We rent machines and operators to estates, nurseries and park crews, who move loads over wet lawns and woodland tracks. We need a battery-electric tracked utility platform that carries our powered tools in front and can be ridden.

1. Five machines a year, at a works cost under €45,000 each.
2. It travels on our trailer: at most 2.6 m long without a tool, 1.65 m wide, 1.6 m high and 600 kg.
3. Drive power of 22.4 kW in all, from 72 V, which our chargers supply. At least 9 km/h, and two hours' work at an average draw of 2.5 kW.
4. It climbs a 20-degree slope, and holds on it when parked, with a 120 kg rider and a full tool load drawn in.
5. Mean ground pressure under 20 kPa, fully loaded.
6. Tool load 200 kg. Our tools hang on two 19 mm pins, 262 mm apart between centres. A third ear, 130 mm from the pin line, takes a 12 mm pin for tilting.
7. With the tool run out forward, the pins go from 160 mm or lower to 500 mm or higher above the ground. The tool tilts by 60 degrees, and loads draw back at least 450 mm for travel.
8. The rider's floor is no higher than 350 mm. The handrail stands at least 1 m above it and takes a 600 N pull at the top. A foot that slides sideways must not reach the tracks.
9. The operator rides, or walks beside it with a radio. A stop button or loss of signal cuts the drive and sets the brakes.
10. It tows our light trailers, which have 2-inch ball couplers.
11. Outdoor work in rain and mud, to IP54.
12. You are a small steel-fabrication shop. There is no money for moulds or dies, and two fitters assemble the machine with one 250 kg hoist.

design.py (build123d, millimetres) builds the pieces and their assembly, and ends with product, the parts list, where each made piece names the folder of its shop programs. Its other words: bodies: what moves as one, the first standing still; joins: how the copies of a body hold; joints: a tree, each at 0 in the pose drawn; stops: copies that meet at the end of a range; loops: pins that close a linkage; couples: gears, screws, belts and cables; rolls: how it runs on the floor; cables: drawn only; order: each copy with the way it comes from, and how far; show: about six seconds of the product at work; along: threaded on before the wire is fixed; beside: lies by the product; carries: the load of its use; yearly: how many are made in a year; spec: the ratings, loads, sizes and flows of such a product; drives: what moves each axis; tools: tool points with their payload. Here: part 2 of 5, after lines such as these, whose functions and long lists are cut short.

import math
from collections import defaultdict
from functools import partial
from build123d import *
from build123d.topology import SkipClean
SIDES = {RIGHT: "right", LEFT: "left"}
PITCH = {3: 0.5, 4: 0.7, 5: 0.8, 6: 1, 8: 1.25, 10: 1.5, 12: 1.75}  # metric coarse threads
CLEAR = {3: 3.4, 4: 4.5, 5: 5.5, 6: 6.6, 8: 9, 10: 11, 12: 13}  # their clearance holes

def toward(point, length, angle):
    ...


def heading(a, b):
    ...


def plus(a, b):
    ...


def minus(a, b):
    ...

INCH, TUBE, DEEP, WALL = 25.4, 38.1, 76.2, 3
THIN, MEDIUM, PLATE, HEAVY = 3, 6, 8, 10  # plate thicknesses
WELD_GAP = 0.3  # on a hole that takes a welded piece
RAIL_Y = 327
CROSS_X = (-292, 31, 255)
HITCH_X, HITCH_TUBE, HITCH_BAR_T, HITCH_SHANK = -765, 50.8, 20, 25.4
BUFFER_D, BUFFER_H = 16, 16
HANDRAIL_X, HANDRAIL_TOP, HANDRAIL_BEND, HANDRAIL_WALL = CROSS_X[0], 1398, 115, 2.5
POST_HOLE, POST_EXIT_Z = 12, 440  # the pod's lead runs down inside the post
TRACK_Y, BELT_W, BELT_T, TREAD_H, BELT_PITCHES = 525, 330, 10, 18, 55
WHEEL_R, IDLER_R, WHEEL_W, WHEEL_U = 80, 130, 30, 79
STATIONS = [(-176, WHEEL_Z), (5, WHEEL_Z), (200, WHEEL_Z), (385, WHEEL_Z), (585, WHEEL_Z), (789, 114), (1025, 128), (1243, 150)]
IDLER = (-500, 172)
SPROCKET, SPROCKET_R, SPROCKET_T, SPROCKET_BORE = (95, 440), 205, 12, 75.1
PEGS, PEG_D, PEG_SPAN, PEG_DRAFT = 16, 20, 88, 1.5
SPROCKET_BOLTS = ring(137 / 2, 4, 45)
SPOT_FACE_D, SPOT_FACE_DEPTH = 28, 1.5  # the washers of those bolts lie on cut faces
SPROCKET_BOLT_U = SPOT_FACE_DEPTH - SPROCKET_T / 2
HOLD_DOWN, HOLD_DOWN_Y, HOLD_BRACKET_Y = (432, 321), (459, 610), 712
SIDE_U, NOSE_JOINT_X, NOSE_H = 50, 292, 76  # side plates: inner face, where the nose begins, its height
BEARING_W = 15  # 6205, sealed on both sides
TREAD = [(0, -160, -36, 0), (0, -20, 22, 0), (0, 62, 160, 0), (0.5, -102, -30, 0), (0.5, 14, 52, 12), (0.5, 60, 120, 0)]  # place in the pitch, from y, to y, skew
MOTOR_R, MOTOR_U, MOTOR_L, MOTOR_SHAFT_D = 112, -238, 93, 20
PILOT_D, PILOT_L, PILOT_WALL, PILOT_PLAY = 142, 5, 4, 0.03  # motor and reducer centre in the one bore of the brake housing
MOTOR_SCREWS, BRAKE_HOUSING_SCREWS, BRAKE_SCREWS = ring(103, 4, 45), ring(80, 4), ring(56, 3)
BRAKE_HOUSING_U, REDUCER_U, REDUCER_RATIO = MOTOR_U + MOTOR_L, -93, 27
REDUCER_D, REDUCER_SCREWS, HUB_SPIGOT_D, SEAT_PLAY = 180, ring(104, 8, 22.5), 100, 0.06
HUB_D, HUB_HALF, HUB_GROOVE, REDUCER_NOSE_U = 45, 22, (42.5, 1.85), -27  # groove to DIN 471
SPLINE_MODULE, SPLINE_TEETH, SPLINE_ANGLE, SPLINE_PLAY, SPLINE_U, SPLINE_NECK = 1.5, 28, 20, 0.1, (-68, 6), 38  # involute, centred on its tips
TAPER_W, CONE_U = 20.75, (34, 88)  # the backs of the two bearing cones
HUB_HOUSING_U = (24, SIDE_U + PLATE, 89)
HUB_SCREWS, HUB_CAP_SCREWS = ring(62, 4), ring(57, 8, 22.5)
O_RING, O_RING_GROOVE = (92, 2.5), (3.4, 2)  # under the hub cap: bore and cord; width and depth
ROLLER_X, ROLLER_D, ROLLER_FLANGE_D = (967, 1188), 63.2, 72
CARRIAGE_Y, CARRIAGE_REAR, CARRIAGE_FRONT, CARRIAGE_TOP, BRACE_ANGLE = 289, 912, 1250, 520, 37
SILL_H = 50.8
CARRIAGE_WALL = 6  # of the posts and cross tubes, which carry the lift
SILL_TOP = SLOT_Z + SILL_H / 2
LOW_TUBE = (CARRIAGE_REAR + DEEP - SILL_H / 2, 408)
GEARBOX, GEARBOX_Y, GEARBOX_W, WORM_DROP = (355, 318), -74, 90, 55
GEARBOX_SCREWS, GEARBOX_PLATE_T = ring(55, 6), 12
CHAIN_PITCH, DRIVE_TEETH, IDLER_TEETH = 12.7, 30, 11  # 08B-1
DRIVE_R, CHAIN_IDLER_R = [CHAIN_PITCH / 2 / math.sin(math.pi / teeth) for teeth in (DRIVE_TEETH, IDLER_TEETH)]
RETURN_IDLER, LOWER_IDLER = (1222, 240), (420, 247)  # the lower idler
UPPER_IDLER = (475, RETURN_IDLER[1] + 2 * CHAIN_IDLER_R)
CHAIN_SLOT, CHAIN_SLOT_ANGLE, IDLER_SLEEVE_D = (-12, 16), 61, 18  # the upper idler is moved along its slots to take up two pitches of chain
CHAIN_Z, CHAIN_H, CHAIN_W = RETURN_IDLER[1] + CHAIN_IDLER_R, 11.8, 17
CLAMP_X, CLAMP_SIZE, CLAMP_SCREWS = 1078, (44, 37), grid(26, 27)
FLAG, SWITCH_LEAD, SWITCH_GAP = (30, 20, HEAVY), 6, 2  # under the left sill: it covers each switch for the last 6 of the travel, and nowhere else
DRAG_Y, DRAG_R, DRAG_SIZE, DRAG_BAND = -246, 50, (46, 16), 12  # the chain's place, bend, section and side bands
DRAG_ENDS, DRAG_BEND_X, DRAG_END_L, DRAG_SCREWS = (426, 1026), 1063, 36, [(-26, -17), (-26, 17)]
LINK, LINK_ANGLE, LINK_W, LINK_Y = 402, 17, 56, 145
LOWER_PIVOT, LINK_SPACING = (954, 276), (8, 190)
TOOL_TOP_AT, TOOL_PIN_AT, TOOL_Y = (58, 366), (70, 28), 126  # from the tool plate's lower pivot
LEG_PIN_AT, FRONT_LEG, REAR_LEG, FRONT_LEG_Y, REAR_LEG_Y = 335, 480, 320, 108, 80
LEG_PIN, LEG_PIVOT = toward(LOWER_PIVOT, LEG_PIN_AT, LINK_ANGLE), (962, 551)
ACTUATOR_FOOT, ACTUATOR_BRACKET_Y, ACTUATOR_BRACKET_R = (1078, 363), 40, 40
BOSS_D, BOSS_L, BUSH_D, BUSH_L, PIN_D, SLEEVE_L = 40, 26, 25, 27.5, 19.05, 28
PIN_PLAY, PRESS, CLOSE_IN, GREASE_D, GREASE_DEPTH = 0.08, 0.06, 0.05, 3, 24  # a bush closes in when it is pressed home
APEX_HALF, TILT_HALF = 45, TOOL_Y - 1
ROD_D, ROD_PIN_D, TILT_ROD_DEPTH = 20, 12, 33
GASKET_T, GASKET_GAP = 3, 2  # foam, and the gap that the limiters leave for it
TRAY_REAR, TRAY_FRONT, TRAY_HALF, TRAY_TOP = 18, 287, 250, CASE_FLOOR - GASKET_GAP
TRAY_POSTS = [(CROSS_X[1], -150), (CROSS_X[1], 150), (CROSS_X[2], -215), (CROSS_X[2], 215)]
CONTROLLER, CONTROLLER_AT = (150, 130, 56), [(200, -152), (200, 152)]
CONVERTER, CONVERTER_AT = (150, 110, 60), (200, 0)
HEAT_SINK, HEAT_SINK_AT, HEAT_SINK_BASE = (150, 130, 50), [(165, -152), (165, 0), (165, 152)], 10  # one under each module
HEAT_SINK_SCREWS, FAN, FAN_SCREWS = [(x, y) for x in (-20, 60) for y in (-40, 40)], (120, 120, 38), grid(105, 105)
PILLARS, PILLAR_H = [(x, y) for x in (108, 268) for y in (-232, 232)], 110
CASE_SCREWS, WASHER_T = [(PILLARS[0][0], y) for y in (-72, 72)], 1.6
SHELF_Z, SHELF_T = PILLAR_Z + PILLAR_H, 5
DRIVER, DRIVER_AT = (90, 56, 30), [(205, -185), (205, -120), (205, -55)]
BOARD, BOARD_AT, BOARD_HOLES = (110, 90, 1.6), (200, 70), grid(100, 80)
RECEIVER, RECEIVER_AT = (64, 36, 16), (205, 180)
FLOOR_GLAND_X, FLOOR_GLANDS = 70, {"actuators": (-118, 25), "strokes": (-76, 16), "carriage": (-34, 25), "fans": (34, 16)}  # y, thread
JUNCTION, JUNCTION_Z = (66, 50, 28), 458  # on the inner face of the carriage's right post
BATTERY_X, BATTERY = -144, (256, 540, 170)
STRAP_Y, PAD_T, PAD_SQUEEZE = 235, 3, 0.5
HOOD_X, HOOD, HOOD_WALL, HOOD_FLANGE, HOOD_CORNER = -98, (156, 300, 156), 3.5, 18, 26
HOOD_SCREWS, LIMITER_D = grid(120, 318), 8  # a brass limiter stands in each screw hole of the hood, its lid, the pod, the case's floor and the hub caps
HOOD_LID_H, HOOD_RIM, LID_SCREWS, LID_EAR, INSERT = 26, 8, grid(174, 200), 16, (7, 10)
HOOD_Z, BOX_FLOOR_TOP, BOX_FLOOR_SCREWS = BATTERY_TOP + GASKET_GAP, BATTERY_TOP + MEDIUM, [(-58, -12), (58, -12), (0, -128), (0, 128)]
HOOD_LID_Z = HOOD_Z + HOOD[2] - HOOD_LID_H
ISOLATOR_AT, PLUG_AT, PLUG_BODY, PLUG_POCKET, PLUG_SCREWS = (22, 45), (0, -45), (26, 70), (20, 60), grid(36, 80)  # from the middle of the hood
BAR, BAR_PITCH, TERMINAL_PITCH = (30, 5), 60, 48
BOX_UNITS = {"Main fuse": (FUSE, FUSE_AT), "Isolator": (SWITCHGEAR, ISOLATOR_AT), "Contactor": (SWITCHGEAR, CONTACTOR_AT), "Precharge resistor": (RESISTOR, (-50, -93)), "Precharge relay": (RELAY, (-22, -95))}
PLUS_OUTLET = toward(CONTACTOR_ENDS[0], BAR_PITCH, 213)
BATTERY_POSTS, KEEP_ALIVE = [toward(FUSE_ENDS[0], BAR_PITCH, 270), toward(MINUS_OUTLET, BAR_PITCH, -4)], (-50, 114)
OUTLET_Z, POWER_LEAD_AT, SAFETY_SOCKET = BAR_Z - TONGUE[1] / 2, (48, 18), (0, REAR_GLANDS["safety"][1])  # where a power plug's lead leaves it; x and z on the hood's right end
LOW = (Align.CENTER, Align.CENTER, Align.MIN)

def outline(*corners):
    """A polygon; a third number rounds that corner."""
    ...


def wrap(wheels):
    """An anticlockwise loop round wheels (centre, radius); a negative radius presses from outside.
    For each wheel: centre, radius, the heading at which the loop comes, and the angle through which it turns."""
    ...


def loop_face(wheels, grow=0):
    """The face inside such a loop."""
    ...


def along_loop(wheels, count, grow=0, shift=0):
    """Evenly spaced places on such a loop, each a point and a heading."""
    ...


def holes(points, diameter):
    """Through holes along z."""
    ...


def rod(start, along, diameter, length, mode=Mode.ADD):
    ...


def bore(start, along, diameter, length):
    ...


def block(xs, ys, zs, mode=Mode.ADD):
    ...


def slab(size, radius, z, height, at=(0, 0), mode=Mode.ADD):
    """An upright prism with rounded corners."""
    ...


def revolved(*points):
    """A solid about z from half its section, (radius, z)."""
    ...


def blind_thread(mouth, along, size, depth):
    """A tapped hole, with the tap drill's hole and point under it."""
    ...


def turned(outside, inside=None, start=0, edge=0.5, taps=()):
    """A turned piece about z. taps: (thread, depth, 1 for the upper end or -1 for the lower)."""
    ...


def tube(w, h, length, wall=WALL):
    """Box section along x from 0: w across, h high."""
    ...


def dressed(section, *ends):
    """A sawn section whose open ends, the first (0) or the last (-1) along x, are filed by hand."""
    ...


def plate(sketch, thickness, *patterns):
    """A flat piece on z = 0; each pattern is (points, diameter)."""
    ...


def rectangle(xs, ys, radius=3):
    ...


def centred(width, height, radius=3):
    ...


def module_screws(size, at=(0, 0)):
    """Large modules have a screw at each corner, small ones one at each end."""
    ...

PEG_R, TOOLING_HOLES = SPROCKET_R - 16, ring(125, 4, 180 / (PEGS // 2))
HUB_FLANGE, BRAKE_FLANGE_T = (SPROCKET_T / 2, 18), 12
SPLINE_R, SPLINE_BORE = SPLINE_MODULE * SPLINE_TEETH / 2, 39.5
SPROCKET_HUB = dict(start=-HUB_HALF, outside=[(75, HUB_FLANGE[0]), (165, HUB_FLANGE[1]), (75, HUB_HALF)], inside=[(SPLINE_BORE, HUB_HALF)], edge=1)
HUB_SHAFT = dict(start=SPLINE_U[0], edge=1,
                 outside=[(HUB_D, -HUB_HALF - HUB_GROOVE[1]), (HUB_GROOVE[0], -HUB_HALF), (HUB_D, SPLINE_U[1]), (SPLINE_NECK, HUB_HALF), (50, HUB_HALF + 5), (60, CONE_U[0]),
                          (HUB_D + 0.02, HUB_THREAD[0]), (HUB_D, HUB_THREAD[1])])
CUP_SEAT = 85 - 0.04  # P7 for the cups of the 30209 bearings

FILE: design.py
HUB_HOUSING = dict(start=HUB_HOUSING_U[0], outside=[(HUB_SPIGOT_D, HUB_HOUSING_U[1]), (150, HUB_HOUSING_U[2])],
                   inside=[(CUP_SEAT, CONE_U[0] + TAPER_W), (78, CONE_U[1] - TAPER_W), (CUP_SEAT, HUB_HOUSING_U[2])], edge=1)
HUB_SCREW_SINK, HUB_CAP_THREAD = 9, 12
BRAKE_HOUSING = dict(start=BRAKE_HOUSING_U, outside=[(270, BRAKE_HOUSING_U + BRAKE_FLANGE_T), (REDUCER_D, REDUCER_U)], inside=[(PILOT_D, REDUCER_U)], edge=1)
BRAKE_SCREW_SINK, MOTOR_SCREW_SINK = 14, 15
BRAKE_LEAD, BRAKE_RELEASE = (157.5, -120), (202.5, -108)  # angle and u of the two M12 x 1.5 ports in the brake housing


def sprocket_web(centre_hole):
    window = outline((96, -22, 12), (160, -52, 10), (168, 0, 60), (160, 52, 10), (96, 22, 12))
    with BuildSketch() as shape:
        Circle(SPROCKET_R)
        with PolarLocations(0, PEGS // 2):
            add(window, mode=Mode.SUBTRACT)
        Circle(centre_hole / 2, mode=Mode.SUBTRACT)
    return shape.sketch


def sprocket_peg():
    tip, face = PEG_D / 2 - PEG_SPAN / 2 * math.tan(math.radians(PEG_DRAFT)), SPROCKET_T / 2
    half = [(PEG_D / 2 + 3.5, face), (PEG_D / 2, face, 3), (tip, PEG_SPAN / 2, 3), (0, PEG_SPAN / 2)]
    return revolved(*[(r, -z, *round_) for r, z, *round_ in half[::-1]], *half)


def make_sprocket():
    """One casting: its rim carries the belt, and its pegs push the two rows of drive lugs."""
    web, peg = sprocket_web(SPROCKET_BORE), sprocket_peg()
    with BuildPart() as sprocket:
        extrude(web, amount=SPROCKET_T / 2, both=True)
        with PolarLocations(PEG_R, PEGS):
            add(peg)
        holes(SPROCKET_BOLTS, CLEAR[12])
        for point in SPROCKET_BOLTS:
            bore((*point, SPROCKET_BOLT_U), DOWN, SPOT_FACE_D, SPOT_FACE_DEPTH)
        holes(TOOLING_HOLES, 6)  # they hold it on the mill
    return sprocket.part


def spline_teeth(root, tip, thickness):
    """For each tooth of the spline, six points: up one involute flank and down the other."""
    base = SPLINE_R * math.cos(math.radians(SPLINE_ANGLE))

    def involute(radius):
        angle = math.acos(min(1, base / radius))
        return math.tan(angle) - angle

    flank = [(r, math.degrees(thickness / 2 / SPLINE_R + involute(SPLINE_R) - involute(r))) for r in (root, SPLINE_R, tip)]
    tooth = [(r, -half) for r, half in flank] + flank[::-1]
    return [[toward((0, 0), r, angle + 360 * k / SPLINE_TEETH) for r, angle in tooth] for k in range(SPLINE_TEETH)]


def spline_face(teeth):
    with BuildSketch() as shape:
        with BuildLine():
            for tooth, following in zip(teeth, teeth[1:] + teeth[:1]):
                ThreePointArc(*tooth[:3])
                RadiusArc(tooth[2], tooth[3], -math.hypot(*tooth[2]))
                ThreePointArc(*tooth[3:])
                Line(tooth[5], following[0])
        make_face()
    return shape.sketch


HUB_SPLINE = spline_teeth(SPLINE_BORE / 2 - 0.05, HUB_D / 2 + 0.04, math.pi * SPLINE_MODULE / 2)


def make_sprocket_hub():
    broach = Pos(0, 0, -HUB_HALF) * spline_face(HUB_SPLINE)
    with BuildPart() as hub:
        add(turned(**SPROCKET_HUB))
        extrude(broach, amount=2 * HUB_HALF, dir=(0, 0, 1), mode=Mode.SUBTRACT)
        holes(SPROCKET_BOLTS, 12)
    return hub.part


def make_hub_shaft():
    """It runs in its taper bearings on one side of the sprocket, and in the reducer's output on the other, where its spline is free to slide."""
    teeth = spline_face(spline_teeth(SPLINE_R - 1.25 * SPLINE_MODULE, HUB_D / 2 + 0.2, math.pi * SPLINE_MODULE / 2 - SPLINE_PLAY))
    with BuildPart() as shaft:
        add(turned(**HUB_SHAFT))
        with BuildSketch(Plane.XY.offset(SPLINE_U[0])):
            Circle(HUB_D)
            add(teeth, mode=Mode.SUBTRACT)
        extrude(amount=SPLINE_U[1] - SPLINE_U[0], mode=Mode.SUBTRACT)
    return shaft.part


def make_hub_housing():
    face = HUB_HOUSING_U[2]
    with BuildPart() as housing:
        add(turned(**HUB_HOUSING))
        holes(HUB_SCREWS, CLEAR[8])
        for point in HUB_SCREWS:
            bore((*point, face), (0, 0, -1), 14, HUB_SCREW_SINK)
        for point in HUB_CAP_SCREWS:
            blind_thread((*point, face), (0, 0, -1), 6, HUB_CAP_THREAD)
    return housing.part


def make_hub_cap():
    with BuildPart() as cap:
        add(revolved((0, 40), (38, 40), (40, 0), (69, 0), (69, 4), (45, 4), (42, 44, 4), (30, 44), (29, 45), (0, 45)))
        for k in range(len(HUB_CAP_SCREWS)):  # each point of the star is two ribs
            for side in SIDES:
                rib = Rot(0, 0, 45 * k) * Pos(67, 0) * Rot(0, 0, side * 20) * Plane.XZ.location * outline((0, 3), (0, 8), (-27, 38), (-27, 3))
                extrude(rib, amount=1.5, both=True)
        holes(HUB_CAP_SCREWS, LIMITER_D)
        add(sleeve(sum(O_RING) - O_RING_GROOVE[0], sum(O_RING) + O_RING_GROOVE[0], O_RING_GROOVE[1]), mode=Mode.SUBTRACT)
    return cap.part


def brake_port(angle, u):
    """Its z points outward from the brake housing's wall."""
    return Rot(0, 0, angle) * Pos(REDUCER_D / 2, 0, u) * Rot(0, 90, 0)


def make_brake_housing():
    """Both its faces are closed with flange sealant; the brake's lead has 7 of room in its bore."""
    with BuildPart() as housing:
        add(turned(**BRAKE_HOUSING))
        holes(MOTOR_SCREWS, 6)
        holes(BRAKE_HOUSING_SCREWS, CLEAR[8])
        for point in BRAKE_HOUSING_SCREWS:
            bore((*point, BRAKE_HOUSING_U), (0, 0, 1), 14, BRAKE_SCREW_SINK)
        for port in (BRAKE_LEAD, BRAKE_RELEASE):
            seat = Plane(brake_port(*port))
            bore(seat.origin, -seat.z_dir, 12, 30)
    return housing.part


# ======================================================================================================================
# Carriage
# ======================================================================================================================
CARRIAGE_IN = CARRIAGE_Y - INCH / 2
SILL = dict(w=INCH, h=SILL_H, length=CARRIAGE_FRONT - CARRIAGE_REAR)
POST = dict(w=INCH, h=DEEP, length=CARRIAGE_TOP - THIN - SILL_TOP, wall=CARRIAGE_WALL)
BRACE_START = (CARRIAGE_REAR + DEEP, CARRIAGE_TOP - THIN - INCH / 2 / math.cos(math.radians(BRACE_ANGLE)))
BRACE = dict(w=INCH, h=INCH, length=(BRACE_START[1] - SILL_TOP) / math.sin(math.radians(BRACE_ANGLE)))
TOP_CROSS_TUBE = dict(w=TUBE, h=INCH, length=2 * CARRIAGE_IN, wall=CARRIAGE_WALL)
LOW_CROSS_TUBE = dict(w=SILL_H, h=INCH, length=2 * CARRIAGE_IN, wall=CARRIAGE_WALL)
STUB_D, ROLLER_SEAT = 32, 52 - 0.02  # M7, since the outer rings turn
ROLLER_STUB = dict(outside=[(STUB_D, RAIL_Y - BEARING_W - CARRIAGE_IN), (25, RAIL_Y + BEARING_W - 0.5 - CARRIAGE_IN)], taps=[(10, 16, 1)])
ROLLER = dict(start=-20.5, outside=[(ROLLER_FLANGE_D, -10.5), (ROLLER_D, 10.5), (ROLLER_FLANGE_D, 17)],
              inside=[(ROLLER_SEAT, -BEARING_W - 2.15), (55, -BEARING_W), (ROLLER_SEAT, BEARING_W), (36, 17)])  # two 6205, circlip to DIN 472
KEEPER_TOP, CLAMP_H = CHAIN_Z - CHAIN_H / 2 - 0.3, 56
ANCHOR_TOP = KEEPER_TOP + CLAMP_H + PLATE


def make_carriage_sill():
    with BuildPart() as sill:
        add(dressed(tube(**SILL), 0, -1))
        for x in ROLLER_X:
            bore((x - CARRIAGE_REAR, -INCH / 2, 0), (0, 1, 0), STUB_D + WELD_GAP, INCH)
    return sill.part


JUNCTION_SCREWS = module_screws(JUNCTION, (JUNCTION_Z - SILL_TOP, 0))


def make_carriage_post():
    with BuildPart() as post:
        add(tube(**POST))
        for x, _ in JUNCTION_SCREWS:
            bore((x, INCH / 2, 0), (0, -1, 0), 3, CARRIAGE_WALL)
    return post.part


def make_post_cap():
    return plate(centred(DEEP, INCH, CARRIAGE_WALL + 1), THIN)


def make_carriage_brace():
    with BuildPart() as brace:
        with Locations((-INCH, 0, 0)):
            add(tube(INCH, INCH, BRACE["length"] + 2 * INCH))
        split(bisect_by=Plane(origin=(0, 0, 0), z_dir=Vector(1, 0, 0).rotate(Axis.Y, -BRACE_ANGLE)))
        split(bisect_by=Plane(origin=(BRACE["length"], 0, 0), z_dir=Vector(0, 0, 1).rotate(Axis.Y, -BRACE_ANGLE)))
    return brace.part


def make_top_cross_tube():
    return tube(**TOP_CROSS_TUBE)


def make_low_cross_tube():
    return tube(**LOW_CROSS_TUBE)


def pivot_plate(hole):
    """Drawn about the lower arm's pivot, and notched round the low cross tube."""
    rear, front, top = CARRIAGE_REAR + 2 - LOWER_PIVOT[0], CARRIAGE_REAR + DEEP + 4 - LOWER_PIVOT[0], CARRIAGE_TOP - INCH - LOWER_PIVOT[1]
    x, z = minus(LOW_TUBE, LOWER_PIVOT)
    notch, half = x - SILL_H / 2, INCH / 2 + WELD_GAP / 2
    shape = outline((rear, -30, 28), (front, -30, 28), (front, z - half), (notch, z - half, CARRIAGE_WALL), (notch, z + half, CARRIAGE_WALL), (front, z + half), (front, top, 22), (rear, top))
    return plate(shape, HEAVY, ([(0, 0), LINK_SPACING], hole))


def make_inner_pivot_plate():
    return pivot_plate(12)


def make_outer_pivot_plate():
    return pivot_plate(CLEAR[12])


def make_leg_lug():
    """Drawn about the rear leg's pivot; it sits on the top cross tube and reaches down its front."""
    rear, corner = CARRIAGE_REAR + MEDIUM - LEG_PIVOT[0], minus((CARRIAGE_REAR + TUBE, CARRIAGE_TOP), LEG_PIVOT)
    shape = outline((rear, corner[1]), corner, (corner[0], corner[1] - INCH), (26, corner[1], 10), (26, 24, 22), (rear, 20))
    return plate(shape, HEAVY, ([(0, 0)], CLEAR[12]))


def make_lug_back():
    return plate(rectangle((-SLEEVE_L / 2 - HEAVY, SLEEVE_L / 2 + HEAVY), (0, LEG_PIVOT[1] + 20 - CARRIAGE_TOP), 1), MEDIUM)


def make_actuator_bracket():
    """Drawn about the lift actuator's foot pin; it bears on both cross tubes."""
    x0, z0 = minus((CARRIAGE_REAR + TUBE, CARRIAGE_TOP), ACTUATOR_FOOT)
    x1, z1 = minus((CARRIAGE_REAR + DEEP, LOW_TUBE[1] + INCH / 2), ACTUATOR_FOOT)
    r, low = ACTUATOR_BRACKET_R, ANCHOR_TOP - ACTUATOR_FOOT[1]
    shape = outline((x0, z0), (x0, z1), (x1, z1), (x1, z1 - INCH), (-r, low, 15), (r, low, 15), (r, 20, 30), (x0 + 14, z0, 5))
    return plate(shape, HEAVY, ([(0, 0)], 12))


def make_anchor_plate():
    return plate(centred(50, 2 * (ACTUATOR_BRACKET_Y + HEAVY)), PLATE, (CLAMP_SCREWS, 5))


def make_chain_comb():
    """Its teeth drop between the chain's rollers, and the keeper holds the chain up in them; the origin is on the chain"""
    seats = [(x - CLAMP_X, 0) for x, z in chain_pins() if abs(x - CLAMP_X) < 2 * CHAIN_PITCH and z > RETURN_IDLER[1]]
    rear, front, gap = min(seats)[0], max(seats)[0], CHAIN_ROLLER + 0.3
    top = ANCHOR_TOP - PLATE - CHAIN_Z
    with BuildSketch() as shape:
        add(outline((rear, -4), (front, -4), (front, 8), (24, 16), (24, top), (-24, top), (-24, 16), (rear, 8)))
        with Locations(*[(x, -gap) for x, _ in seats]):
            SlotCenterToCenter(2 * gap, gap, rotation=90, mode=Mode.SUBTRACT)
    return plate(shape.sketch, MEDIUM)


def make_chain_keeper():
    return plate(centred(*CLAMP_SIZE), MEDIUM, (CLAMP_SCREWS, CLEAR[5]))


def make_switch_flag():
    return plate(rectangle((0, FLAG[0]), (-FLAG[1] / 2, FLAG[1] / 2), 2), FLAG[2])


def make_drag_chain_lug():
    """Drawn about the drag chain's moving end; its edge is welded to the right sill"""
    return plate(rectangle((-DRAG_END_L, 0), (-CARRIAGE_IN - DRAG_Y, DRAG_SIZE[0] / 2 + 2), 1), MEDIUM, (DRAG_SCREWS, 4))


def make_roller_stub():
    return turned(**ROLLER_STUB)


def make_carriage_roller():
    return turned(**ROLLER)


def clevis_pin(grip):
    """A 12 pin with a head, and a groove for a DIN 6799 clip."""
    d = 12 - 0.05
    return dict(start=-4, outside=[(18, 0), (d, grip + 0.8), (10, grip + 2.05), (d, grip + 5.5)], edge=1)


IDLER_PIN, ACTUATOR_PIN = clevis_pin(TUBE + 2 * MEDIUM), clevis_pin(2 * (ACTUATOR_BRACKET_Y + HEAVY))
ACTUATOR_EYE_W = 30
ACTUATOR_BOSS_L = ACTUATOR_BRACKET_Y - ACTUATOR_EYE_W / 2 - 0.5
ACTUATOR_BOSS = dict(outside=[(30, ACTUATOR_BOSS_L)], inside=[(12, ACTUATOR_BOSS_L)])
IDLER_SLEEVE = dict(outside=[(IDLER_SLEEVE_D - 0.05, TUBE)], inside=[(12.2, TUBE)])


def make_idler_pin():
    return turned(**IDLER_PIN)


def make_actuator_pin():
    return turned(**ACTUATOR_PIN)


def make_actuator_boss():
    """It carries the pin close beside the actuator's eye"""
    return turned(**ACTUATOR_BOSS)


def make_idler_sleeve():
    return turned(**IDLER_SLEEVE)


# ======================================================================================================================
# Lift linkage; each link lies along x from its first pivot
# ======================================================================================================================
BOSS_HOLE, END_R = BOSS_D + WELD_GAP, LINK_W / 2
PIVOT_BOSS = dict(outside=[(BOSS_D, BOSS_L)], inside=[(BUSH_D, BOSS_L)], edge=1)
PIVOT_BUSH = dict(outside=[(BUSH_D + PRESS, BUSH_L)], inside=[(PIN_D + CLOSE_IN, BUSH_L)])
PIVOT_SLEEVE = dict(outside=[(PIN_D - PIN_PLAY, SLEEVE_L)], inside=[(12.2, SLEEVE_L)])

PIVOT_COLLAR = dict(outside=[(BOSS_D, HEAVY)], inside=[(CLEAR[12], HEAVY)])
JOURNAL_D, SHOULDER_D, CORNER_D = PIN_D - PIN_PLAY, 36, 54  # of the two trunnion bars; the last is across their corners
APEX_BAR = dict(half=APEX_HALF, shoulder=REAR_LEG_Y + HEAVY / 2 - SLEEVE_L / 2, journal=2 * SLEEVE_L)
TILT_BAR = dict(half=TILT_HALF, shoulder=TILT_HALF, journal=SLEEVE_L)
TRUNNION_TAP, SPARE_HOLE = 22, (6, 12, 14)  # the second hole in the apex block: diameter, how far under the pin, depth


def straight_link(length, *patterns):
    return plate(loop_face([((0, 0), END_R), ((length, 0), END_R)]), HEAVY, ([(0, 0), (length, 0)], BOSS_HOLE), *patterns)


def make_upper_link():
    return straight_link(LINK, ([(175, 14), (205, 14)], 6))


def make_front_leg():
    return straight_link(FRONT_LEG)


def make_rear_leg():
    return straight_link(REAR_LEG)


def make_lower_arm():
    r = END_R
    shape = outline((-r, -r, r - 0.5), (150, -r, 60), (218, 6, 45), (288, -r, 60), (LINK + r, -r, r - 0.5), (LINK + r, r, r - 0.5), (296, r, 110), (208, 68, 70), (125, r, 80), (-r, r, r - 0.5))
    return plate(shape, HEAVY, ([(0, 0), (LINK, 0)], BOSS_HOLE), ([(LEG_PIN_AT, 0)], CLEAR[12]))


def make_tool_plate():
    with BuildSketch() as shape:
        add(loop_face([((0, 0), END_R), (TOOL_PIN_AT, END_R + 3), (LINK_SPACING, END_R + 2)]))
        add(loop_face([(LINK_SPACING, END_R + 4), (TOOL_TOP_AT, END_R)]))
    return plate(shape.sketch, HEAVY, ([(0, 0), LINK_SPACING], CLEAR[12]), ([TOOL_TOP_AT, TOOL_PIN_AT], BOSS_HOLE))


def make_pivot_boss():
    return turned(**PIVOT_BOSS)


def make_pivot_bush():
    return turned(**PIVOT_BUSH)


def make_pivot_sleeve():
    # A cross hole lets the grease out into the bush
    with BuildPart() as part:
        add(turned(**PIVOT_SLEEVE))
        bore((-PIN_D / 2, 0, SLEEVE_L / 2), (1, 0, 0), GREASE_D, PIN_D)
    return part.part


def make_pivot_collar():
    return turned(**PIVOT_COLLAR)


def trunnion_section(half, shoulder, journal):
    """(radius, z) from the corners of the square bar out to the end of one journal."""
    r, end = JOURNAL_D / 2, shoulder + journal
    collar = [(SHOULDER_D / 2, shoulder)] if shoulder > half else []
    return [(CORNER_D / 2, half - (CORNER_D - SHOULDER_D) / 2), (SHOULDER_D / 2, half), *collar, (r, shoulder), (r, end - 0.5), (r - 0.5, end)]


def trunnion_bar(sizes, rod_depth):
    """Square bar along z, turned down at both ends: the actuator's rod goes in along -y, and the clevis pin along x."""
    section = trunnion_section(**sizes)
    end = section[-1][1]
    with BuildPart() as bar:
        add(revolved((0, -end), *[(r, -z) for r, z in section[::-1]], *section, (0, end)))
        Box(TUBE, TUBE, 2 * end, mode=Mode.INTERSECT)
        bore((0, TUBE / 2, 0), (0, -1, 0), ROD_D + 0.2, rod_depth)
        bore((-TUBE / 2, 0, 0), (1, 0, 0), ROD_PIN_D + 0.1, TUBE)
        for side in SIDES:
            blind_thread((0, 0, side * end), (0, 0, -side), 12, TRUNNION_TAP)
            bore((-PIN_D / 2, 0, side * (end - GREASE_DEPTH)), (1, 0, 0), GREASE_D, PIN_D)
    return bar.part


def make_apex_block():
    with BuildPart() as apex:
        add(trunnion_bar(APEX_BAR, TUBE))
        bore((TUBE / 2, SPARE_HOLE[1], 0), (-1, 0, 0), SPARE_HOLE[0], SPARE_HOLE[2])
    return apex.part


def make_tilt_bar():
    return trunnion_bar(TILT_BAR, TILT_ROD_DEPTH)


# ======================================================================================================================
# Mounts of the electrics
# ======================================================================================================================
TRAY_SCREWS = [p for at in CONTROLLER_AT for p in module_screws(CONTROLLER, at)] + module_screws(CONVERTER, CONVERTER_AT)
SHELF_SCREWS = [p for at in DRIVER_AT for p in module_screws(DRIVER, at)] + module_screws(RECEIVER, RECEIVER_AT)
BOX_SCREWS = [plus(at, (y, x)) for size, at in BOX_UNITS.values() for x, y in module_screws(size)]  # these units lie across the machine
SINK_SCREWS = [plus(at, p) for at in HEAT_SINK_AT for p in HEAT_SINK_SCREWS]
COUNTERSINK = 2.24  # times the thread, for the head of an ISO 10642 screw
TRAY_COUNTERSINKS = [(TRAY_POSTS, 8), (SINK_SCREWS, 5)]


def tray_blank():
    glands = [([(FLOOR_GLAND_X, y)], thread + 13) for y, thread in FLOOR_GLANDS.values()]
    return plate(rectangle((TRAY_REAR, TRAY_FRONT), (-TRAY_HALF, TRAY_HALF), 10), PLATE, (TRAY_SCREWS, 5), (PILLARS + CASE_SCREWS, 6), *glands)


def make_case_tray():
    """The controllers and the converter stand on it, through windows in the case's floor, and the heat sinks hang under it; all on thermal paste.
    Three sinks of 0.14 K/W with their fans keep it 40 K over the air at the 770 W that full power loses"""
    with BuildPart() as tray:
        add(tray_blank())
        for points, size in TRAY_COUNTERSINKS:
            with Locations(*[(*p, PLATE) for p in points]):
                CounterSinkHole(CLEAR[size] / 2, COUNTERSINK * size / 2, counter_sink_angle=90)
    return tray.part


def make_case_gasket():
    """It runs round the three windows in the case's floor."""
    (x0, _), (x1, y) = PILLARS[0], PILLARS[-1]
    with BuildSketch() as shape:
        add(rectangle((x0 - 12, TRAY_FRONT - 1), (-y - 12, y + 12), 10))
        add(rectangle((x0 + 12, x1 + 9), (12 - y, y - 12), 6), mode=Mode.SUBTRACT)
    return plate(shape.sketch, GASKET_T, (PILLARS + CASE_SCREWS, LIMITER_D + 0.5))


def make_case_shelf():
    (x0, y0), (x1, y1) = PILLARS[0], PILLARS[-1]
    with BuildSketch() as shape:
        add(rectangle((x0 - 12, x1 + 12), (y0 - 12, y1 + 12), 10))
        add(rectangle((x0 - 30, x0 + 22), (-200, 200), 12), mode=Mode.SUBTRACT)  # the leads come up here
    return plate(shape.sketch, SHELF_T, (PILLARS, CLEAR[6]), (SHELF_SCREWS, 4), ([plus(BOARD_AT, p) for p in BOARD_HOLES], 3))


def make_control_board():
    return plate(centred(*BOARD[:2]), BOARD[2], (BOARD_HOLES, 3.2))


STRAP_SCREWS = [(x - BATTERY_X, 0) for x in CROSS_X[:2]]


def make_battery_strap():
    """Its front end is forked: it slides out from under the case once that bolt is slackened."""
    (rear, _), (front, _) = STRAP_SCREWS
    with BuildSketch() as shape:
        add(rectangle((rear - 14, front + 12), (-15, 15), 6))
        with Locations((front + 12, 0)):
            SlotCenterToCenter(24, CLEAR[8], mode=Mode.SUBTRACT)
    return plate(shape.sketch, MEDIUM, ([(rear, 0)], CLEAR[8]))


def make_battery_pad():
    return plate(centred(BATTERY[0] - 24, 30), PAD_T)


def make_power_box_floor():
    return plate(centred(HOOD[0] - 22, HOOD[1] - 22, 16), MEDIUM, (BOX_FLOOR_SCREWS, CLEAR[6]), (BOX_SCREWS, 5), (BATTERY_POSTS, 34), ([KEEP_ALIVE], 20))


def make_bus_bar():
    with BuildSketch() as shape:
        SlotCenterToCenter(BAR_PITCH, BAR[0])
    return plate(shape.sketch, BAR[1], ([(side * BAR_PITCH / 2, 0) for side in SIDES], CLEAR[8]))


def make_hood_gasket():
    with BuildSketch() as shape:
        RectangleRounded(HOOD[0] + 4, HOOD[1] + 2 * HOOD_FLANGE, 10)
        RectangleRounded(HOOD[0] - 18, HOOD[1] - 18, 18, mode=Mode.SUBTRACT)
    return plate(shape.sketch, GASKET_T, (HOOD_SCREWS, LIMITER_D + 0.5))


def hood_section(inset=0):
    with BuildSketch() as shape:
        RectangleRounded(HOOD[0] - 2 * inset, HOOD[1] - 2 * inset, HOOD_CORNER - inset)
    return shape.sketch


def hood_rim(z, ear_z, ear_height):
    """The face on which the lid's gasket lies, and the ears of its screws."""
    extrude(Pos(0, 0, z) * (hood_section(1) - hood_section(HOOD_RIM)), amount=4)
    for x, y in LID_SCREWS:
        rod((x, y, ear_z), (0, 0, 1), LID_EAR, ear_height)
        block((x, math.copysign(HOOD[0] / 2 - 1, x)), (y - LID_EAR / 2, y + LID_EAR / 2), (ear_z, ear_z + ear_height))


def make_power_box_hood():
    """It stays on the battery; every terminal and fuse in it is reached from above, once its lid is off."""
    height = HOOD_LID_Z - GASKET_GAP - HOOD_Z
    with BuildPart() as hood:
        extrude(hood_section(), amount=height)
        slab((HOOD[0], HOOD[1] + 2 * HOOD_FLANGE), 10, 0, 4)
        extrude(hood_section(HOOD_WALL), amount=height, mode=Mode.SUBTRACT)
        hood_rim(height - 4, height - INSERT[1] - 4, INSERT[1] + 4)
        for point in HOOD_SCREWS:
            bore((*point, 0), (0, 0, 1), LIMITER_D, 4)
        for point in LID_SCREWS:
            bore((*point, height), (0, 0, -1), INSERT[0], INSERT[1] + 4)
        for side in SIDES:
            bore((PLUS_OUTLET[0], side * HOOD[1] / 2, OUTLET_Z - HOOD_Z), (0, -side, 0), 25.4, HOOD_WALL)
        bore((SAFETY_SOCKET[0], -HOOD[1] / 2, SAFETY_SOCKET[1] - HOOD_Z), (0, 1, 0), 16.4, HOOD_WALL)
    return hood.part


def make_lid_gasket():
    return plate(hood_section(0.5) - hood_section(HOOD_RIM), GASKET_T)


def make_hood_lid():
    with BuildPart() as room:
        extrude(hood_section(HOOD_WALL), amount=HOOD_LID_H - HOOD_WALL)
        fillet(room.edges().group_by(Axis.Z)[-1], 20 - HOOD_WALL)
    with BuildPart() as lid:
        extrude(hood_section(), amount=HOOD_LID_H)
        fillet(lid.edges().group_by(Axis.Z)[-1], 20)
        add(room.part, mode=Mode.SUBTRACT)
        hood_rim(0, 0, 4)
        holes(LID_SCREWS, LIMITER_D)
        holes([ISOLATOR_AT], 22.4)
        holes([plus(PLUG_AT, p) for p in PLUG_SCREWS], CLEAR[4])
        slab([size + 0.6 for size in PLUG_BODY], 2, 0, HOOD_LID_H, PLUG_AT, Mode.SUBTRACT)
    return lid.part


# ======================================================================================================================
# Standard parts
# ======================================================================================================================
HEX = {4: (7, 2.8, 3.2), 5: (8, 3.5, 4.7), 6: (10, 4, 5.2), 8: (13, 5.3, 6.8), 10: (16, 6.4, 8.4), 12: (18, 7.5, 10.8)}  # across flats, head, nut
CAP_HEAD = {3: 5.5, 4: 7, 5: 8.5, 6: 10, 8: 13}
BUTTON_HEAD = {6: (10.5, 3.3), 8: (14, 4.4), 10: (17.5, 5.5)}


def hexagon(flats, z, height, mode=Mode.ADD):
    with BuildSketch(Plane.XY.offset(z), mode=Mode.PRIVATE) as sketch:
        RegularPolygon(flats / 2, 6, major_radius=False)
    extrude(sketch.sketch, amount=height, mode=mode)


def screw(standard, size, length):
    """The head stands on z = 0, or lies under it if it is countersunk."""
    with BuildPart() as part:
        rod((0, 0, 0), (0, 0, -1), size, length)
        if standard == "ISO4017":
            hexagon(HEX[size][0], 0, HEX[size][1])
        elif standard == "ISO4762":
            rod((0, 0, 0), (0, 0, 1), CAP_HEAD[size], size)
            hexagon(0.8 * size, size / 2, size, Mode.SUBTRACT)
        elif standard == "ISO7380":
            across, high = BUTTON_HEAD[size]
            add(revolved((0, 0), (across / 2, 0), (across / 2, 0.2 * high), (0.38 * across, 0.7 * high), (0.22 * across, high), (0, high)))
            hexagon(0.6 * size, 0.4 * high, high, Mode.SUBTRACT)
        elif standard == "ISO4026":
            hexagon(size / 2, -size / 2, size, Mode.SUBTRACT)
        elif standard == "ISO10642":
            add(revolved((0, 0), (1.12 * size, 0), (0, -1.12 * size)))
            hexagon(0.6 * size, -size / 2, size, Mode.SUBTRACT)
    return part.part


def nut(size, locking=False):
    flats, _, high = HEX[size]
    with BuildPart() as part:
        hexagon(flats, 0, high)
        if locking:
            rod((0, 0, high), (0, 0, 1), 0.9 * flats, 1.8 if size == 4 else 0.3 * size)
        Hole(size / 2)
    return part.part


def sleeve(inside, outside, high, z=0):
    return revolved((inside / 2, z), (outside / 2, z), (outside / 2, z + high), (inside / 2, z + high))


def circlip(groove, thickness, width):
    with BuildPart() as part:
        with BuildSketch():
            Circle(groove / 2)
            with Locations((0, -0.2 * width)):
                Circle(groove / 2 - 0.8 * width, mode=Mode.SUBTRACT)
            Rectangle(groove / 7, groove, align=(Align.CENTER, Align.MAX), mode=Mode.SUBTRACT)
        extrude(amount=thickness)
    return part.part


def make_pin_clip():
    with BuildPart() as clip:
        add(sleeve(10, 20, 1.2))
        block((0, 10), (-4.2, 4.2), (0, 1.2), Mode.SUBTRACT)
    return clip.part


ROD_PIN_L, ROD_PIN_HEAD, ROD_PIN_HOLE, ROD_PIN_END = 45, (20, 4), 3.2, 5.5  # to ISO 2341 B
CLIP_AT, CLIP_WIRE = ROD_PIN_L - ROD_PIN_END, 2.5


def make_rod_pin():
    with BuildPart() as pin:
        add(turned([(ROD_PIN_HEAD[0], 0), (ROD_PIN_D, ROD_PIN_L)], start=-ROD_PIN_HEAD[1], edge=1))
        bore((-ROD_PIN_D, 0, CLIP_AT), (1, 0, 0), ROD_PIN_HOLE, 2 * ROD_PIN_D)
    return pin.part


def make_hairpin_clip():
    with BuildPart() as clip:
        with BuildLine() as path:
            FilletPolyline((-12, 0), (27, 0), (27, 13), (17, 13), (9, 3.5), (0, 7.8), (-8, 4), (-13, 8), radius=4)
        with BuildSketch(Plane.YZ.offset(-12)):
            Circle(CLIP_WIRE / 2)
        sweep(path=path.line)
    return clip.part


def grease_bolt(length):
    """An M12 bolt that is drilled from a nipple in its head."""
    head = HEX[12][1]
    with BuildPart() as bolt:
        add(screw("ISO4017", 12, length))
        hexagon(7, head, 3)
        add(revolved((0, head + 3), (2.4, head + 3), (2.4, head + 6), (3.25, head + 7), (3.25, head + 8.5), (2, head + 10.5), (0, head + 10.5)))
    return bolt.part


def standoff(size, flats, length, stud):
    undercut = 1.5 * PITCH[size]
    with BuildPart() as part:
        Cylinder(0.59 * flats, length, align=LOW)
        chamfer(part.edges().filter_by(GeomType.CIRCLE), 0.08 * flats)
        with BuildSketch():
            RegularPolygon(flats / 2, 6, major_radius=False, rotation=30)
        extrude(amount=length, mode=Mode.INTERSECT)
        bore((0, 0, length), (0, 0, -1), size, 2 * size)
        rod((0, 0, 0), (0, 0, -1), size - 1.3 * PITCH[size], undercut)
        rod((0, 0, -undercut), (0, 0, -1), size, stud - undercut)
        chamfer(part.edges().group_by(Axis.Z)[0], 0.6 * PITCH[size])
    return part.part


def bearing_ring(inside, outside, width, is_outer):
    with BuildPart() as part:
        add(sleeve(inside, outside, width))
        chamfer(part.edges().filter_by(GeomType.CIRCLE).group_by(SortBy.RADIUS)[-is_outer], 0.3)
    return part.part


GLANDS = {12: (15, 21, 12, 18, 5), 16: (19, 23, 12, 22, 5), 20: (25, 27, 12, 26, 6), 25: (30, 30, 12, 32, 6)}  # spanner, height, thread's length; spanner and height of the lock nut
TWIN_D, TWIN_OFFSET = 7.5, 4.3


def gland(thread, cable, ways=((0, 0),)):
    """Its thread points to -z."""
    flats, height, length, *_ = GLANDS[thread]
    with BuildPart() as part:
        rod((0, 0, 0), (0, 0, -1), thread, length)
        hexagon(flats, 0, 5)
        add(revolved((0, 5), (flats / 2 - 0.5, 5), (flats / 2 - 0.5, height, 3), (0, height)))
        holes(ways, cable + 0.4)
    return part.part


def gland_nut(thread):
    with BuildPart() as part:
        hexagon(GLANDS[thread][3], 0, GLANDS[thread][4])
        Hole(thread / 2)
    return part.part


def make_post_grommet():
    """Drawn as it sits in the post, whose axis is y."""
    r, inner = TUBE / 2, TUBE / 2 - HANDRAIL_WALL
    with BuildPart() as grommet:
        rod((0, 0, 0), (0, 0, 1), POST_HOLE + 4, TUBE)
        add(Rot(90, 0, 0) * sleeve(2 * inner, 2 * r, TUBE, -r), mode=Mode.SUBTRACT)
        rod((0, 0, 0), (0, 0, 1), POST_HOLE, TUBE)
        add(Rot(90, 0, 0) * sleeve(2 * inner - 3, 2 * r + 3, TUBE, -r), mode=Mode.INTERSECT)
        Hole(4)
    return grommet.part


def make_o_ring():
    return Torus(sum(O_RING) / 2, O_RING[1] / 2)


# Taper roller bearing 30209; its cones meet at TAPER_APEX on the axis, TAPER_REACH from the middle of a roller
TAPER_OD, TAPER_CONE_W, TAPER_CUP_W, TAPER_CORNER, TAPER_ROLLER, TAPER_ROLLERS = 85, 19, 16, 1.5, 9.4, 19
TAPER_ANGLE, TAPER_LEAN, TAPER_APEX, TAPER_REACH = 14.931, 13.06, -129.426, 143.826


def make_taper_cup():
    slope = math.tan(math.radians(TAPER_ANGLE))
    with BuildPart() as cup:
        Cylinder(TAPER_OD / 2, TAPER_CUP_W, align=LOW)
        fillet(cup.edges().filter_by(GeomType.CIRCLE).sort_by(Axis.Z)[0], TAPER_CORNER)
        Cone(0.04 - TAPER_APEX * slope, 0.04 + (TAPER_CUP_W - TAPER_APEX) * slope, TAPER_CUP_W, align=LOW, mode=Mode.SUBTRACT)
    return cup.part


def make_taper_cone():
    """The inner ring with its rollers and cage."""
    half = math.radians(TAPER_ANGLE - TAPER_LEAN)
    slope, long = math.tan(math.radians(TAPER_LEAN) - half), 0.68 * TAPER_CONE_W
    low, high, front = TAPER_W - 0.87 * TAPER_CONE_W, TAPER_W - 0.19 * TAPER_CONE_W, TAPER_W - TAPER_CONE_W
    r_low, r_high = (low - TAPER_APEX) * slope + 0.05, (high - TAPER_APEX) * slope + 0.05
    cage, flare = (HUB_D + TAPER_OD) / 4 + 0.2 * TAPER_ROLLER, 0.41 * TAPER_CONE_W * math.tan(math.radians(TAPER_LEAN))
    thin, rib = 0.12 * TAPER_ROLLER, 0.35 * TAPER_ROLLER
    with BuildPart() as cone:
        with Locations((0, 0, (low + high) / 2)):
            Cone(cage - flare, cage + flare, 0.82 * TAPER_CONE_W)
            Cone(cage - flare - thin, cage + flare - thin, 0.82 * TAPER_CONE_W, mode=Mode.SUBTRACT)
        with Locations(*[Rot(0, 0, 360 * k / TAPER_ROLLERS) * Pos(0, 0, TAPER_APEX) * Rot(0, TAPER_LEAN, 0) * Pos(0, 0, TAPER_REACH) for k in range(TAPER_ROLLERS)]):
            Cone((TAPER_REACH - long / 2) * math.tan(half), (TAPER_REACH + long / 2) * math.tan(half), long)
        with BuildSketch(Plane.XZ):
            Polygon((HUB_D / 2, front), (r_low + thin, front), (r_low + thin, low), (r_low, low), (r_high, high), (r_high + rib, high), (r_high + rib, TAPER_W), (HUB_D / 2, TAPER_W), align=None)
        revolve(axis=Axis.Z)
        fillet(cone.edges().filter_by(GeomType.CIRCLE).group_by(Axis.Z)[-1].sort_by(SortBy.RADIUS)[0], TAPER_CORNER)
    return cone.part


def make_hub_seal():
    return revolved((42.5, 0), (42.5, 8), (40, 8), (40, 2), (34, 2), (33, 7), (30, 6.5), (30, 4.5), (32, 0))


def make_hub_lock_nut():
    with BuildPart() as part:
        add(revolved((22.5, 0), (28, 0), (32.5, 2.5), (32.5, 10), (22.5, 10)))
        with PolarLocations(32.5, 4):
            Box(5, 6, 20, mode=Mode.SUBTRACT)
    return part.part


def make_hub_circlip():
    with BuildPart() as clip:
        add(sleeve(HUB_GROOVE[0], 51, 1.75))
        block((-3, 3), (-HUB_D, 0), (0, 1.75), Mode.SUBTRACT)
    return clip.part


def make_eye_bolt():
    with BuildPart() as bolt:
        add(revolved((0, -13), (4, -13), (4, 0), (10, 0), (10, 3), (2, 6), (0, 6)))
        with Locations(Pos(0, 0, 18) * Rot(90, 0, 0)):
            Torus(14, 4)
    return bolt.part


def make_buffer():
    with BuildPart() as part:
        rod((0, 0, 0), (0, 0, 1), BUFFER_D, BUFFER_H)
        rod((0, 0, 0), (0, 0, -1), 6, 8)
    return part.part


def make_hitch_ball():
    """A 2 inch ball on a 1 inch shank, to SAE J684."""
    with BuildPart() as ball:
        add(revolved((0, -50), (HITCH_SHANK / 2, -50), (HITCH_SHANK / 2, 0), (28, 0), (28, 7), (14, 14), (14, 30), (0, 30)))
        with Locations((0, 0, 46)):
            Sphere(INCH)
    return ball.part


def make_hitch_nut():
    with BuildPart() as part:
        hexagon(TUBE, 0, 22)
        Hole(HITCH_SHANK / 2)
    return part.part


def cable_tie(diameter):
    r = diameter / 2
    with BuildPart() as tie:
        add(sleeve(diameter, diameter + 2.4, 4.5))
        block((r + 0.5, r + 7), (-12, -5), (0, 4.5))
        block((r - 1, r + 1), (-7.5, -5), (0, 4.5))
        Hole(r)
    return tie.part


# ======================================================================================================================
# Bought units
# ======================================================================================================================
def lug(base, top, height, ys, top_ys, foot=0):
    """A moulded block, base and top long along x; it stands along z from foot."""
    ends = [Wire.make_polygon([(x * length / 2, y, z) for x, y in ((-1, a), (1, a), (1, b), (-1, b))]) for length, (a, b), z in ((base, ys, foot), (top, top_ys, height))]
    return Solid.make_loft(ends, ruled=True)


BELT_WHEELS = [(IDLER, IDLER_R), *[(STATIONS[k], WHEEL_R) for k in (0, 4, 5, 6, 7)], (HOLD_DOWN, -WHEEL_R - TREAD_H - BELT_T), (SPROCKET, SPROCKET_R)]
BELT_SHIFT = 0.3  # of a pitch, so that the drive lugs lie between the sprocket's pegs


def make_track_belt():
    """Drawn in place about its middle plane: tread outside; two rows of drive lugs and two of guide lugs inside."""
    def on_belt(point, way, outward):
        return Plane(origin=(point[0], 0, point[1]), x_dir=Vector(1, 0, 0).rotate(Axis.Y, -way - 180 * outward), z_dir=Vector(0, 0, 1).rotate(Axis.Y, -way - 180 * outward)).location

    half, blocks = BELT_T / 2, []
    for part in (0, 0.5):
        row = [Pos(0, (a + b) / 2) * Rot(0, 0, skew) * lug(32, 13, half + TREAD_H, ((a - b) / 2, (b - a) / 2), ((a - b) / 2 + 9, (b - a) / 2 - 9), 2) for at, a, b, skew in TREAD if at == part]
        row += [] if part else [lug(22, 10, half + 9, (-45, 70), (-45, 70), 2)]
        blocks += [on_belt(*place, True) * piece for place in along_loop(BELT_WHEELS, BELT_PITCHES, half, BELT_SHIFT + part) for piece in row]
    guide = WHEEL_U + WHEEL_W / 2 + 3
    inner = [piece for side in SIDES for piece in (lug(50, 30, half + 26, sorted((side * 8, side * 42)), sorted((side * 12, side * 38))),
                                                    lug(26, 10, half + 34, sorted((side * guide, side * (guide + 34))), sorted((side * (guide + 2), side * (guide + 14))), 2))]
    blocks += [on_belt(*place, False) * piece for place in along_loop(BELT_WHEELS, BELT_PITCHES, half, BELT_SHIFT) for piece in inner]
    with BuildPart() as belt:
        with BuildSketch(Plane.XZ):
            add(loop_face(BELT_WHEELS, BELT_T))
            add(loop_face(BELT_WHEELS), mode=Mode.SUBTRACT)
        extrude(amount=BELT_W / 2, both=True)
    with SkipClean():
        return belt.part.fuse(*blocks)


# ---- Track motor, brake and reducer; z is u
MOTOR_KEY_U = (REDUCER_U - 19, REDUCER_U + 17)


def pilot_ring(z):
    return sleeve(PILOT_D - 2 * PILOT_WALL, PILOT_D - PILOT_PLAY, PILOT_L, z)


def make_track_motor():
    """The ribbed housing, with its terminal box behind; four screws go through it from the back."""
    back, face = MOTOR_U, BRAKE_HOUSING_U
    ribs = [p for k in range(4) for p in ((MOTOR_R, back + 22 + 14 * k), (MOTOR_R - 5, back + 23 + 14 * k), (MOTOR_R - 5, back + 29 + 14 * k), (MOTOR_R, back + 30 + 14 * k))]
    with BuildPart() as housing:
        add(revolved((0, back), (MOTOR_R, back, 10), *ribs, (MOTOR_R, face), (0, face)))
        add(pilot_ring(face))
        block((-MOTOR_R - 40, -90), (-42, 42), (back + 12, back + 68))
        for side in SIDES:  # filler and drain plugs
            rod((0, side * (MOTOR_R - 8), face - 16), (0, side, 0), 22, 13)
        bore((0, 0, back + 14), (0, 0, 1), 192, 66)
        bore((0, 0, back + 4), (0, 0, 1), MOTOR_SHAFT_D + 0.1, MOTOR_L)
        holes(MOTOR_SCREWS, CLEAR[6])
        for point in MOTOR_SCREWS:
            bore((*point, back), (0, 0, 1), 11, MOTOR_SCREW_SINK)
    return housing.part


def make_track_motor_stator():
    with BuildPart() as stator:
        add(revolved((96, MOTOR_U + 26), (96, MOTOR_U + 68), (93, MOTOR_U + 68), (93, MOTOR_U + 77, 4), (79, MOTOR_U + 77, 4), (79, MOTOR_U + 68), (76, MOTOR_U + 68),
                     (76, MOTOR_U + 26), (79, MOTOR_U + 26), (79, MOTOR_U + 17, 4), (93, MOTOR_U + 17, 4), (93, MOTOR_U + 26)))
    return stator.part


def motor_key(zs, play=0, mode=Mode.ADD):
    block((0, MOTOR_SHAFT_D / 2 + 2.5 + 0.3 * bool(play)), (-3, 3), zs, mode)


def make_track_motor_rotor():
    r, u = MOTOR_SHAFT_D / 2, MOTOR_U
    with BuildPart() as rotor:
        add(revolved((0, u + 5), (r, u + 5), (r, u + 14.2), (18, u + 14.2), (18, u + 42), (62, u + 42), (62, u + 26), (75, u + 26), (75, u + 68), (62, u + 68), (62, u + 52),
                     (18, u + 52), (18, u + 79.8), (r, u + 79.8), (r, REDUCER_U + 19), (0, REDUCER_U + 19)))
        motor_key(MOTOR_KEY_U)
    return rotor.part


def make_brake():
    """Coil body and pressure plate; it stands on the reducer's face, z = 0."""
    with BuildPart() as brake:
        add(sleeve(35, 128, 39.4, 9))
        for point in BRAKE_SCREWS:
            rod((*point, 0), (0, 0, 1), 10, 9)
        add(revolved((36, 16), (65, 16), (65, 16.4), (36, 16.4)), mode=Mode.SUBTRACT)
        for point in BRAKE_SCREWS:
            bore((*point, 42), (0, 0, 1), 11, 7)
        holes(BRAKE_SCREWS, 6.4)
        angle, u = BRAKE_RELEASE
        bore((*toward((0, 0), 56, -angle), REDUCER_U - u), (*toward((0, 0), 1, -angle), 0), 8.4, 10)  # for the cam of the hand release
    return brake.part


def make_brake_release():
    """A quarter turn of its stem draws the pressure plate back, so that a dead machine can be towed"""
    with BuildPart() as release:
        rod((0, 0, 0), (0, 0, -1), 12, 18)
        rod((0, 0, 0), (0, 0, -1), 8, 33)
        hexagon(17, 0, 7)
        hexagon(10, 7, 12)
    return release.part


def make_brake_disc():
    with BuildPart() as disc:
        add(revolved((10, 0), (50, 0), (50, 9), (17, 9), (17, 20), (10, 20)))
        motor_key((0, 20), True, Mode.SUBTRACT)
    return disc.part


def make_reducer():
    face = -SIDE_U - PLATE
    with BuildPart() as case:
        add(revolved((17.1, REDUCER_U), (90, REDUCER_U), (90, face - 12), (116, face - 12), (116, face), (90, face), (90, -28, 4), (40.1, -28), (40.1, -38),
                     (66, -38), (66, REDUCER_U + 10), (17.1, REDUCER_U + 10)))
        add(pilot_ring(REDUCER_U - PILOT_L))
        holes(REDUCER_SCREWS, CLEAR[8])
        for point in BRAKE_HOUSING_SCREWS:
            bore((*point, REDUCER_U), (0, 0, 1), 8, 16)
        for point in BRAKE_SCREWS:
            bore((*point, REDUCER_U), (0, 0, 1), 6, 9.5)
    return case.part


def make_reducer_input():
    with BuildPart() as sun:
        add(revolved((10, REDUCER_U + 0.2), (17, REDUCER_U + 0.2), (17, REDUCER_U + 10.2), (30, REDUCER_U + 10.2), (30, REDUCER_U + 21), (10, REDUCER_U + 21)))
        motor_key((REDUCER_U, REDUCER_U + 21), True, Mode.SUBTRACT)
    return sun.part


def make_reducer_output():
    back, bore_r, spline = REDUCER_U + 21.2, SPLINE_BORE / 2, Pos(0, 0, REDUCER_U) * spline_face(HUB_SPLINE)
    with BuildPart() as carrier:
        add(revolved((bore_r, back), (65.8, back), (65.8, -38.2), (40, -38.2), (40, REDUCER_NOSE_U), (bore_r + 1, REDUCER_NOSE_U), (bore_r, REDUCER_NOSE_U - 1)))
        extrude(spline, amount=-REDUCER_U, dir=(0, 0, 1), mode=Mode.SUBTRACT)
    return carrier.part


# ---- Carriage gearmotor; its origin is on the output axis, in the middle of the worm box
GEARBOX_FACE = -GEARBOX_W / 2
GEARHEAD_X, CARRIAGE_MOTOR_X = (148, 190, 262, 298), (298, 380, 412)

def make_worm_gearbox():
    with BuildPart() as box:
        rod((0, GEARBOX_FACE, 0), (0, 1, 0), 132, GEARBOX_W)
        rod((0, -33, 0), (0, 1, 0), 144, 66)
        for y in (-36, -18, 12, 30):
            rod((0, y, 0), (0, 1, 0), 156, 6)
        rod((0, 0, 70), (0, 0, 1), 20, 14)  # oil plug
        rod((-66, 0, -WORM_DROP), (1, 0, 0), 66, GEARHEAD_X[0] + 66)
        block((66, 98), (-36, 36), (-WORM_DROP - 36, -WORM_DROP + 36))
        for y in (-22, 18):
            extrude(Plane.XZ.offset(-y) * outline((50, 35), (50, -30), (98, -30), (98, -19)), amount=-5)
        rod((0, GEARBOX_FACE - 14, 0), (0, 1, 0), 60, 14)  # pilot and bearing boss
        bore((0, -70, 0), (0, 1, 0), 25.1, 140)
        for x, z in GEARBOX_SCREWS:
            bore((x, GEARBOX_FACE, z), (0, 1, 0), 8, 15)
    return box.part


def make_gearbox_shaft():
    with BuildPart() as shaft:
        rod((0, GEARBOX_FACE - 30, 0), (0, 1, 0), 25, 30 - GEARBOX_FACE - GEARBOX_Y + 20)
        rod((0, GEARBOX_FACE - 22, 0), (0, 1, 0), 40, 7.8)
        rod((0, -GEARBOX_FACE + 0.2, 0), (0, 1, 0), 34, GEARBOX_FACE - GEARBOX_Y - 26.2)
        block((0, 15.5), (-GEARBOX_Y - 24, -GEARBOX_Y + 16), (-4, 4))  # key 8 x 7
    return shaft.part


def barrel(xs, diameter):
    with BuildPart() as part:
        rod((xs[0], 0, -WORM_DROP), (1, 0, 0), diameter, xs[1] - xs[0])
        chamfer(part.edges().filter_by(GeomType.CIRCLE), 2)
    return part.part


def make_gearhead_flange():
    return barrel(GEARHEAD_X[:2], 92)


def make_gearhead_ring():
    return barrel(GEARHEAD_X[1:3], 90)


def make_motor_flange():
    return barrel(GEARHEAD_X[2:], 92)


def make_carriage_motor():
    with BuildPart() as motor:
        add(barrel(CARRIAGE_MOTOR_X[:2], 76))
        block((CARRIAGE_MOTOR_X[0] + 30, CARRIAGE_MOTOR_X[1] - 8), (-44, -20), (-WORM_DROP - 30, -WORM_DROP + 4))  # its plug
    return motor.part


def make_motor_end_bell():
    with BuildPart() as bell:
        add(barrel(CARRIAGE_MOTOR_X[1:], 78))
        rod((sum(CARRIAGE_MOTOR_X[1:]) / 2, 0, -WORM_DROP), (0, -1, 1), 18, 44)  # brush cap
    return bell.part


# ---- Chain and sprockets, in the plane z = 0
CHAIN_WHEELS = [(GEARBOX, DRIVE_R), (LOWER_IDLER, CHAIN_IDLER_R), (RETURN_IDLER, CHAIN_IDLER_R), (UPPER_IDLER, -CHAIN_IDLER_R)]
CHAIN_LINKS, CHAIN_ROLLER, CHAIN_PIN, TOOTH_W, SET_SCREW_Z = 162, 8.5, 4.45, 7.2, 19


def chain_pins():
    """The pins step from gap to gap on the sprockets, and evenly along the strands between them."""
    bends, runs = wrap(CHAIN_WHEELS), []
    for (centre, radius, comes, turn), (next_centre, next_radius, goes, _) in zip(bends, bends[1:] + bends[:1]):
        teeth = DRIVE_TEETH if radius == DRIVE_R else IDLER_TEETH
        runs.append((centre, radius, comes, turn, abs(turn) * teeth / 360, toward(centre, radius, goes - 90), toward(next_centre, next_radius, goes - 90)))
    pitch = sum(math.dist(*run[5:]) for run in runs) / (CHAIN_LINKS - sum(run[4] for run in runs))
    pins, ahead = [], 0
    for centre, radius, comes, turn, pitches, leaves, meets in runs:
        while ahead < pitches + math.dist(leaves, meets) / pitch - 0.001:
            pins.append(toward(centre, radius, comes - 90 + turn * ahead / pitches) if ahead < pitches else toward(leaves, (ahead - pitches) * pitch, heading(leaves, meets)))
            ahead += 1
        ahead -= pitches + math.dist(leaves, meets) / pitch
    return pins


def tooth_gap(centre):
    """The direction of a roller that is seated in the sprocket there."""
    return heading(centre, min(chain_pins(), key=lambda pin: math.dist(pin, centre)))


def chain_sprocket(teeth, radius, first=0):
    with BuildPart() as part:
        with BuildSketch():
            Circle(radius + 2.5)
            with PolarLocations(radius + 0.2, teeth, first):
                Circle(CHAIN_ROLLER / 2 + 0.2, mode=Mode.SUBTRACT)
            with PolarLocations(radius + 6, teeth, first):
                Circle(CHAIN_PITCH / 2 + 0.6, mode=Mode.SUBTRACT)
        extrude(amount=TOOTH_W / 2, both=True)
    return part.part


def make_drive_sprocket():
    with BuildPart() as part:
        add(chain_sprocket(DRIVE_TEETH, DRIVE_R, tooth_gap(GEARBOX)))
        Hole(22)
    return part.part
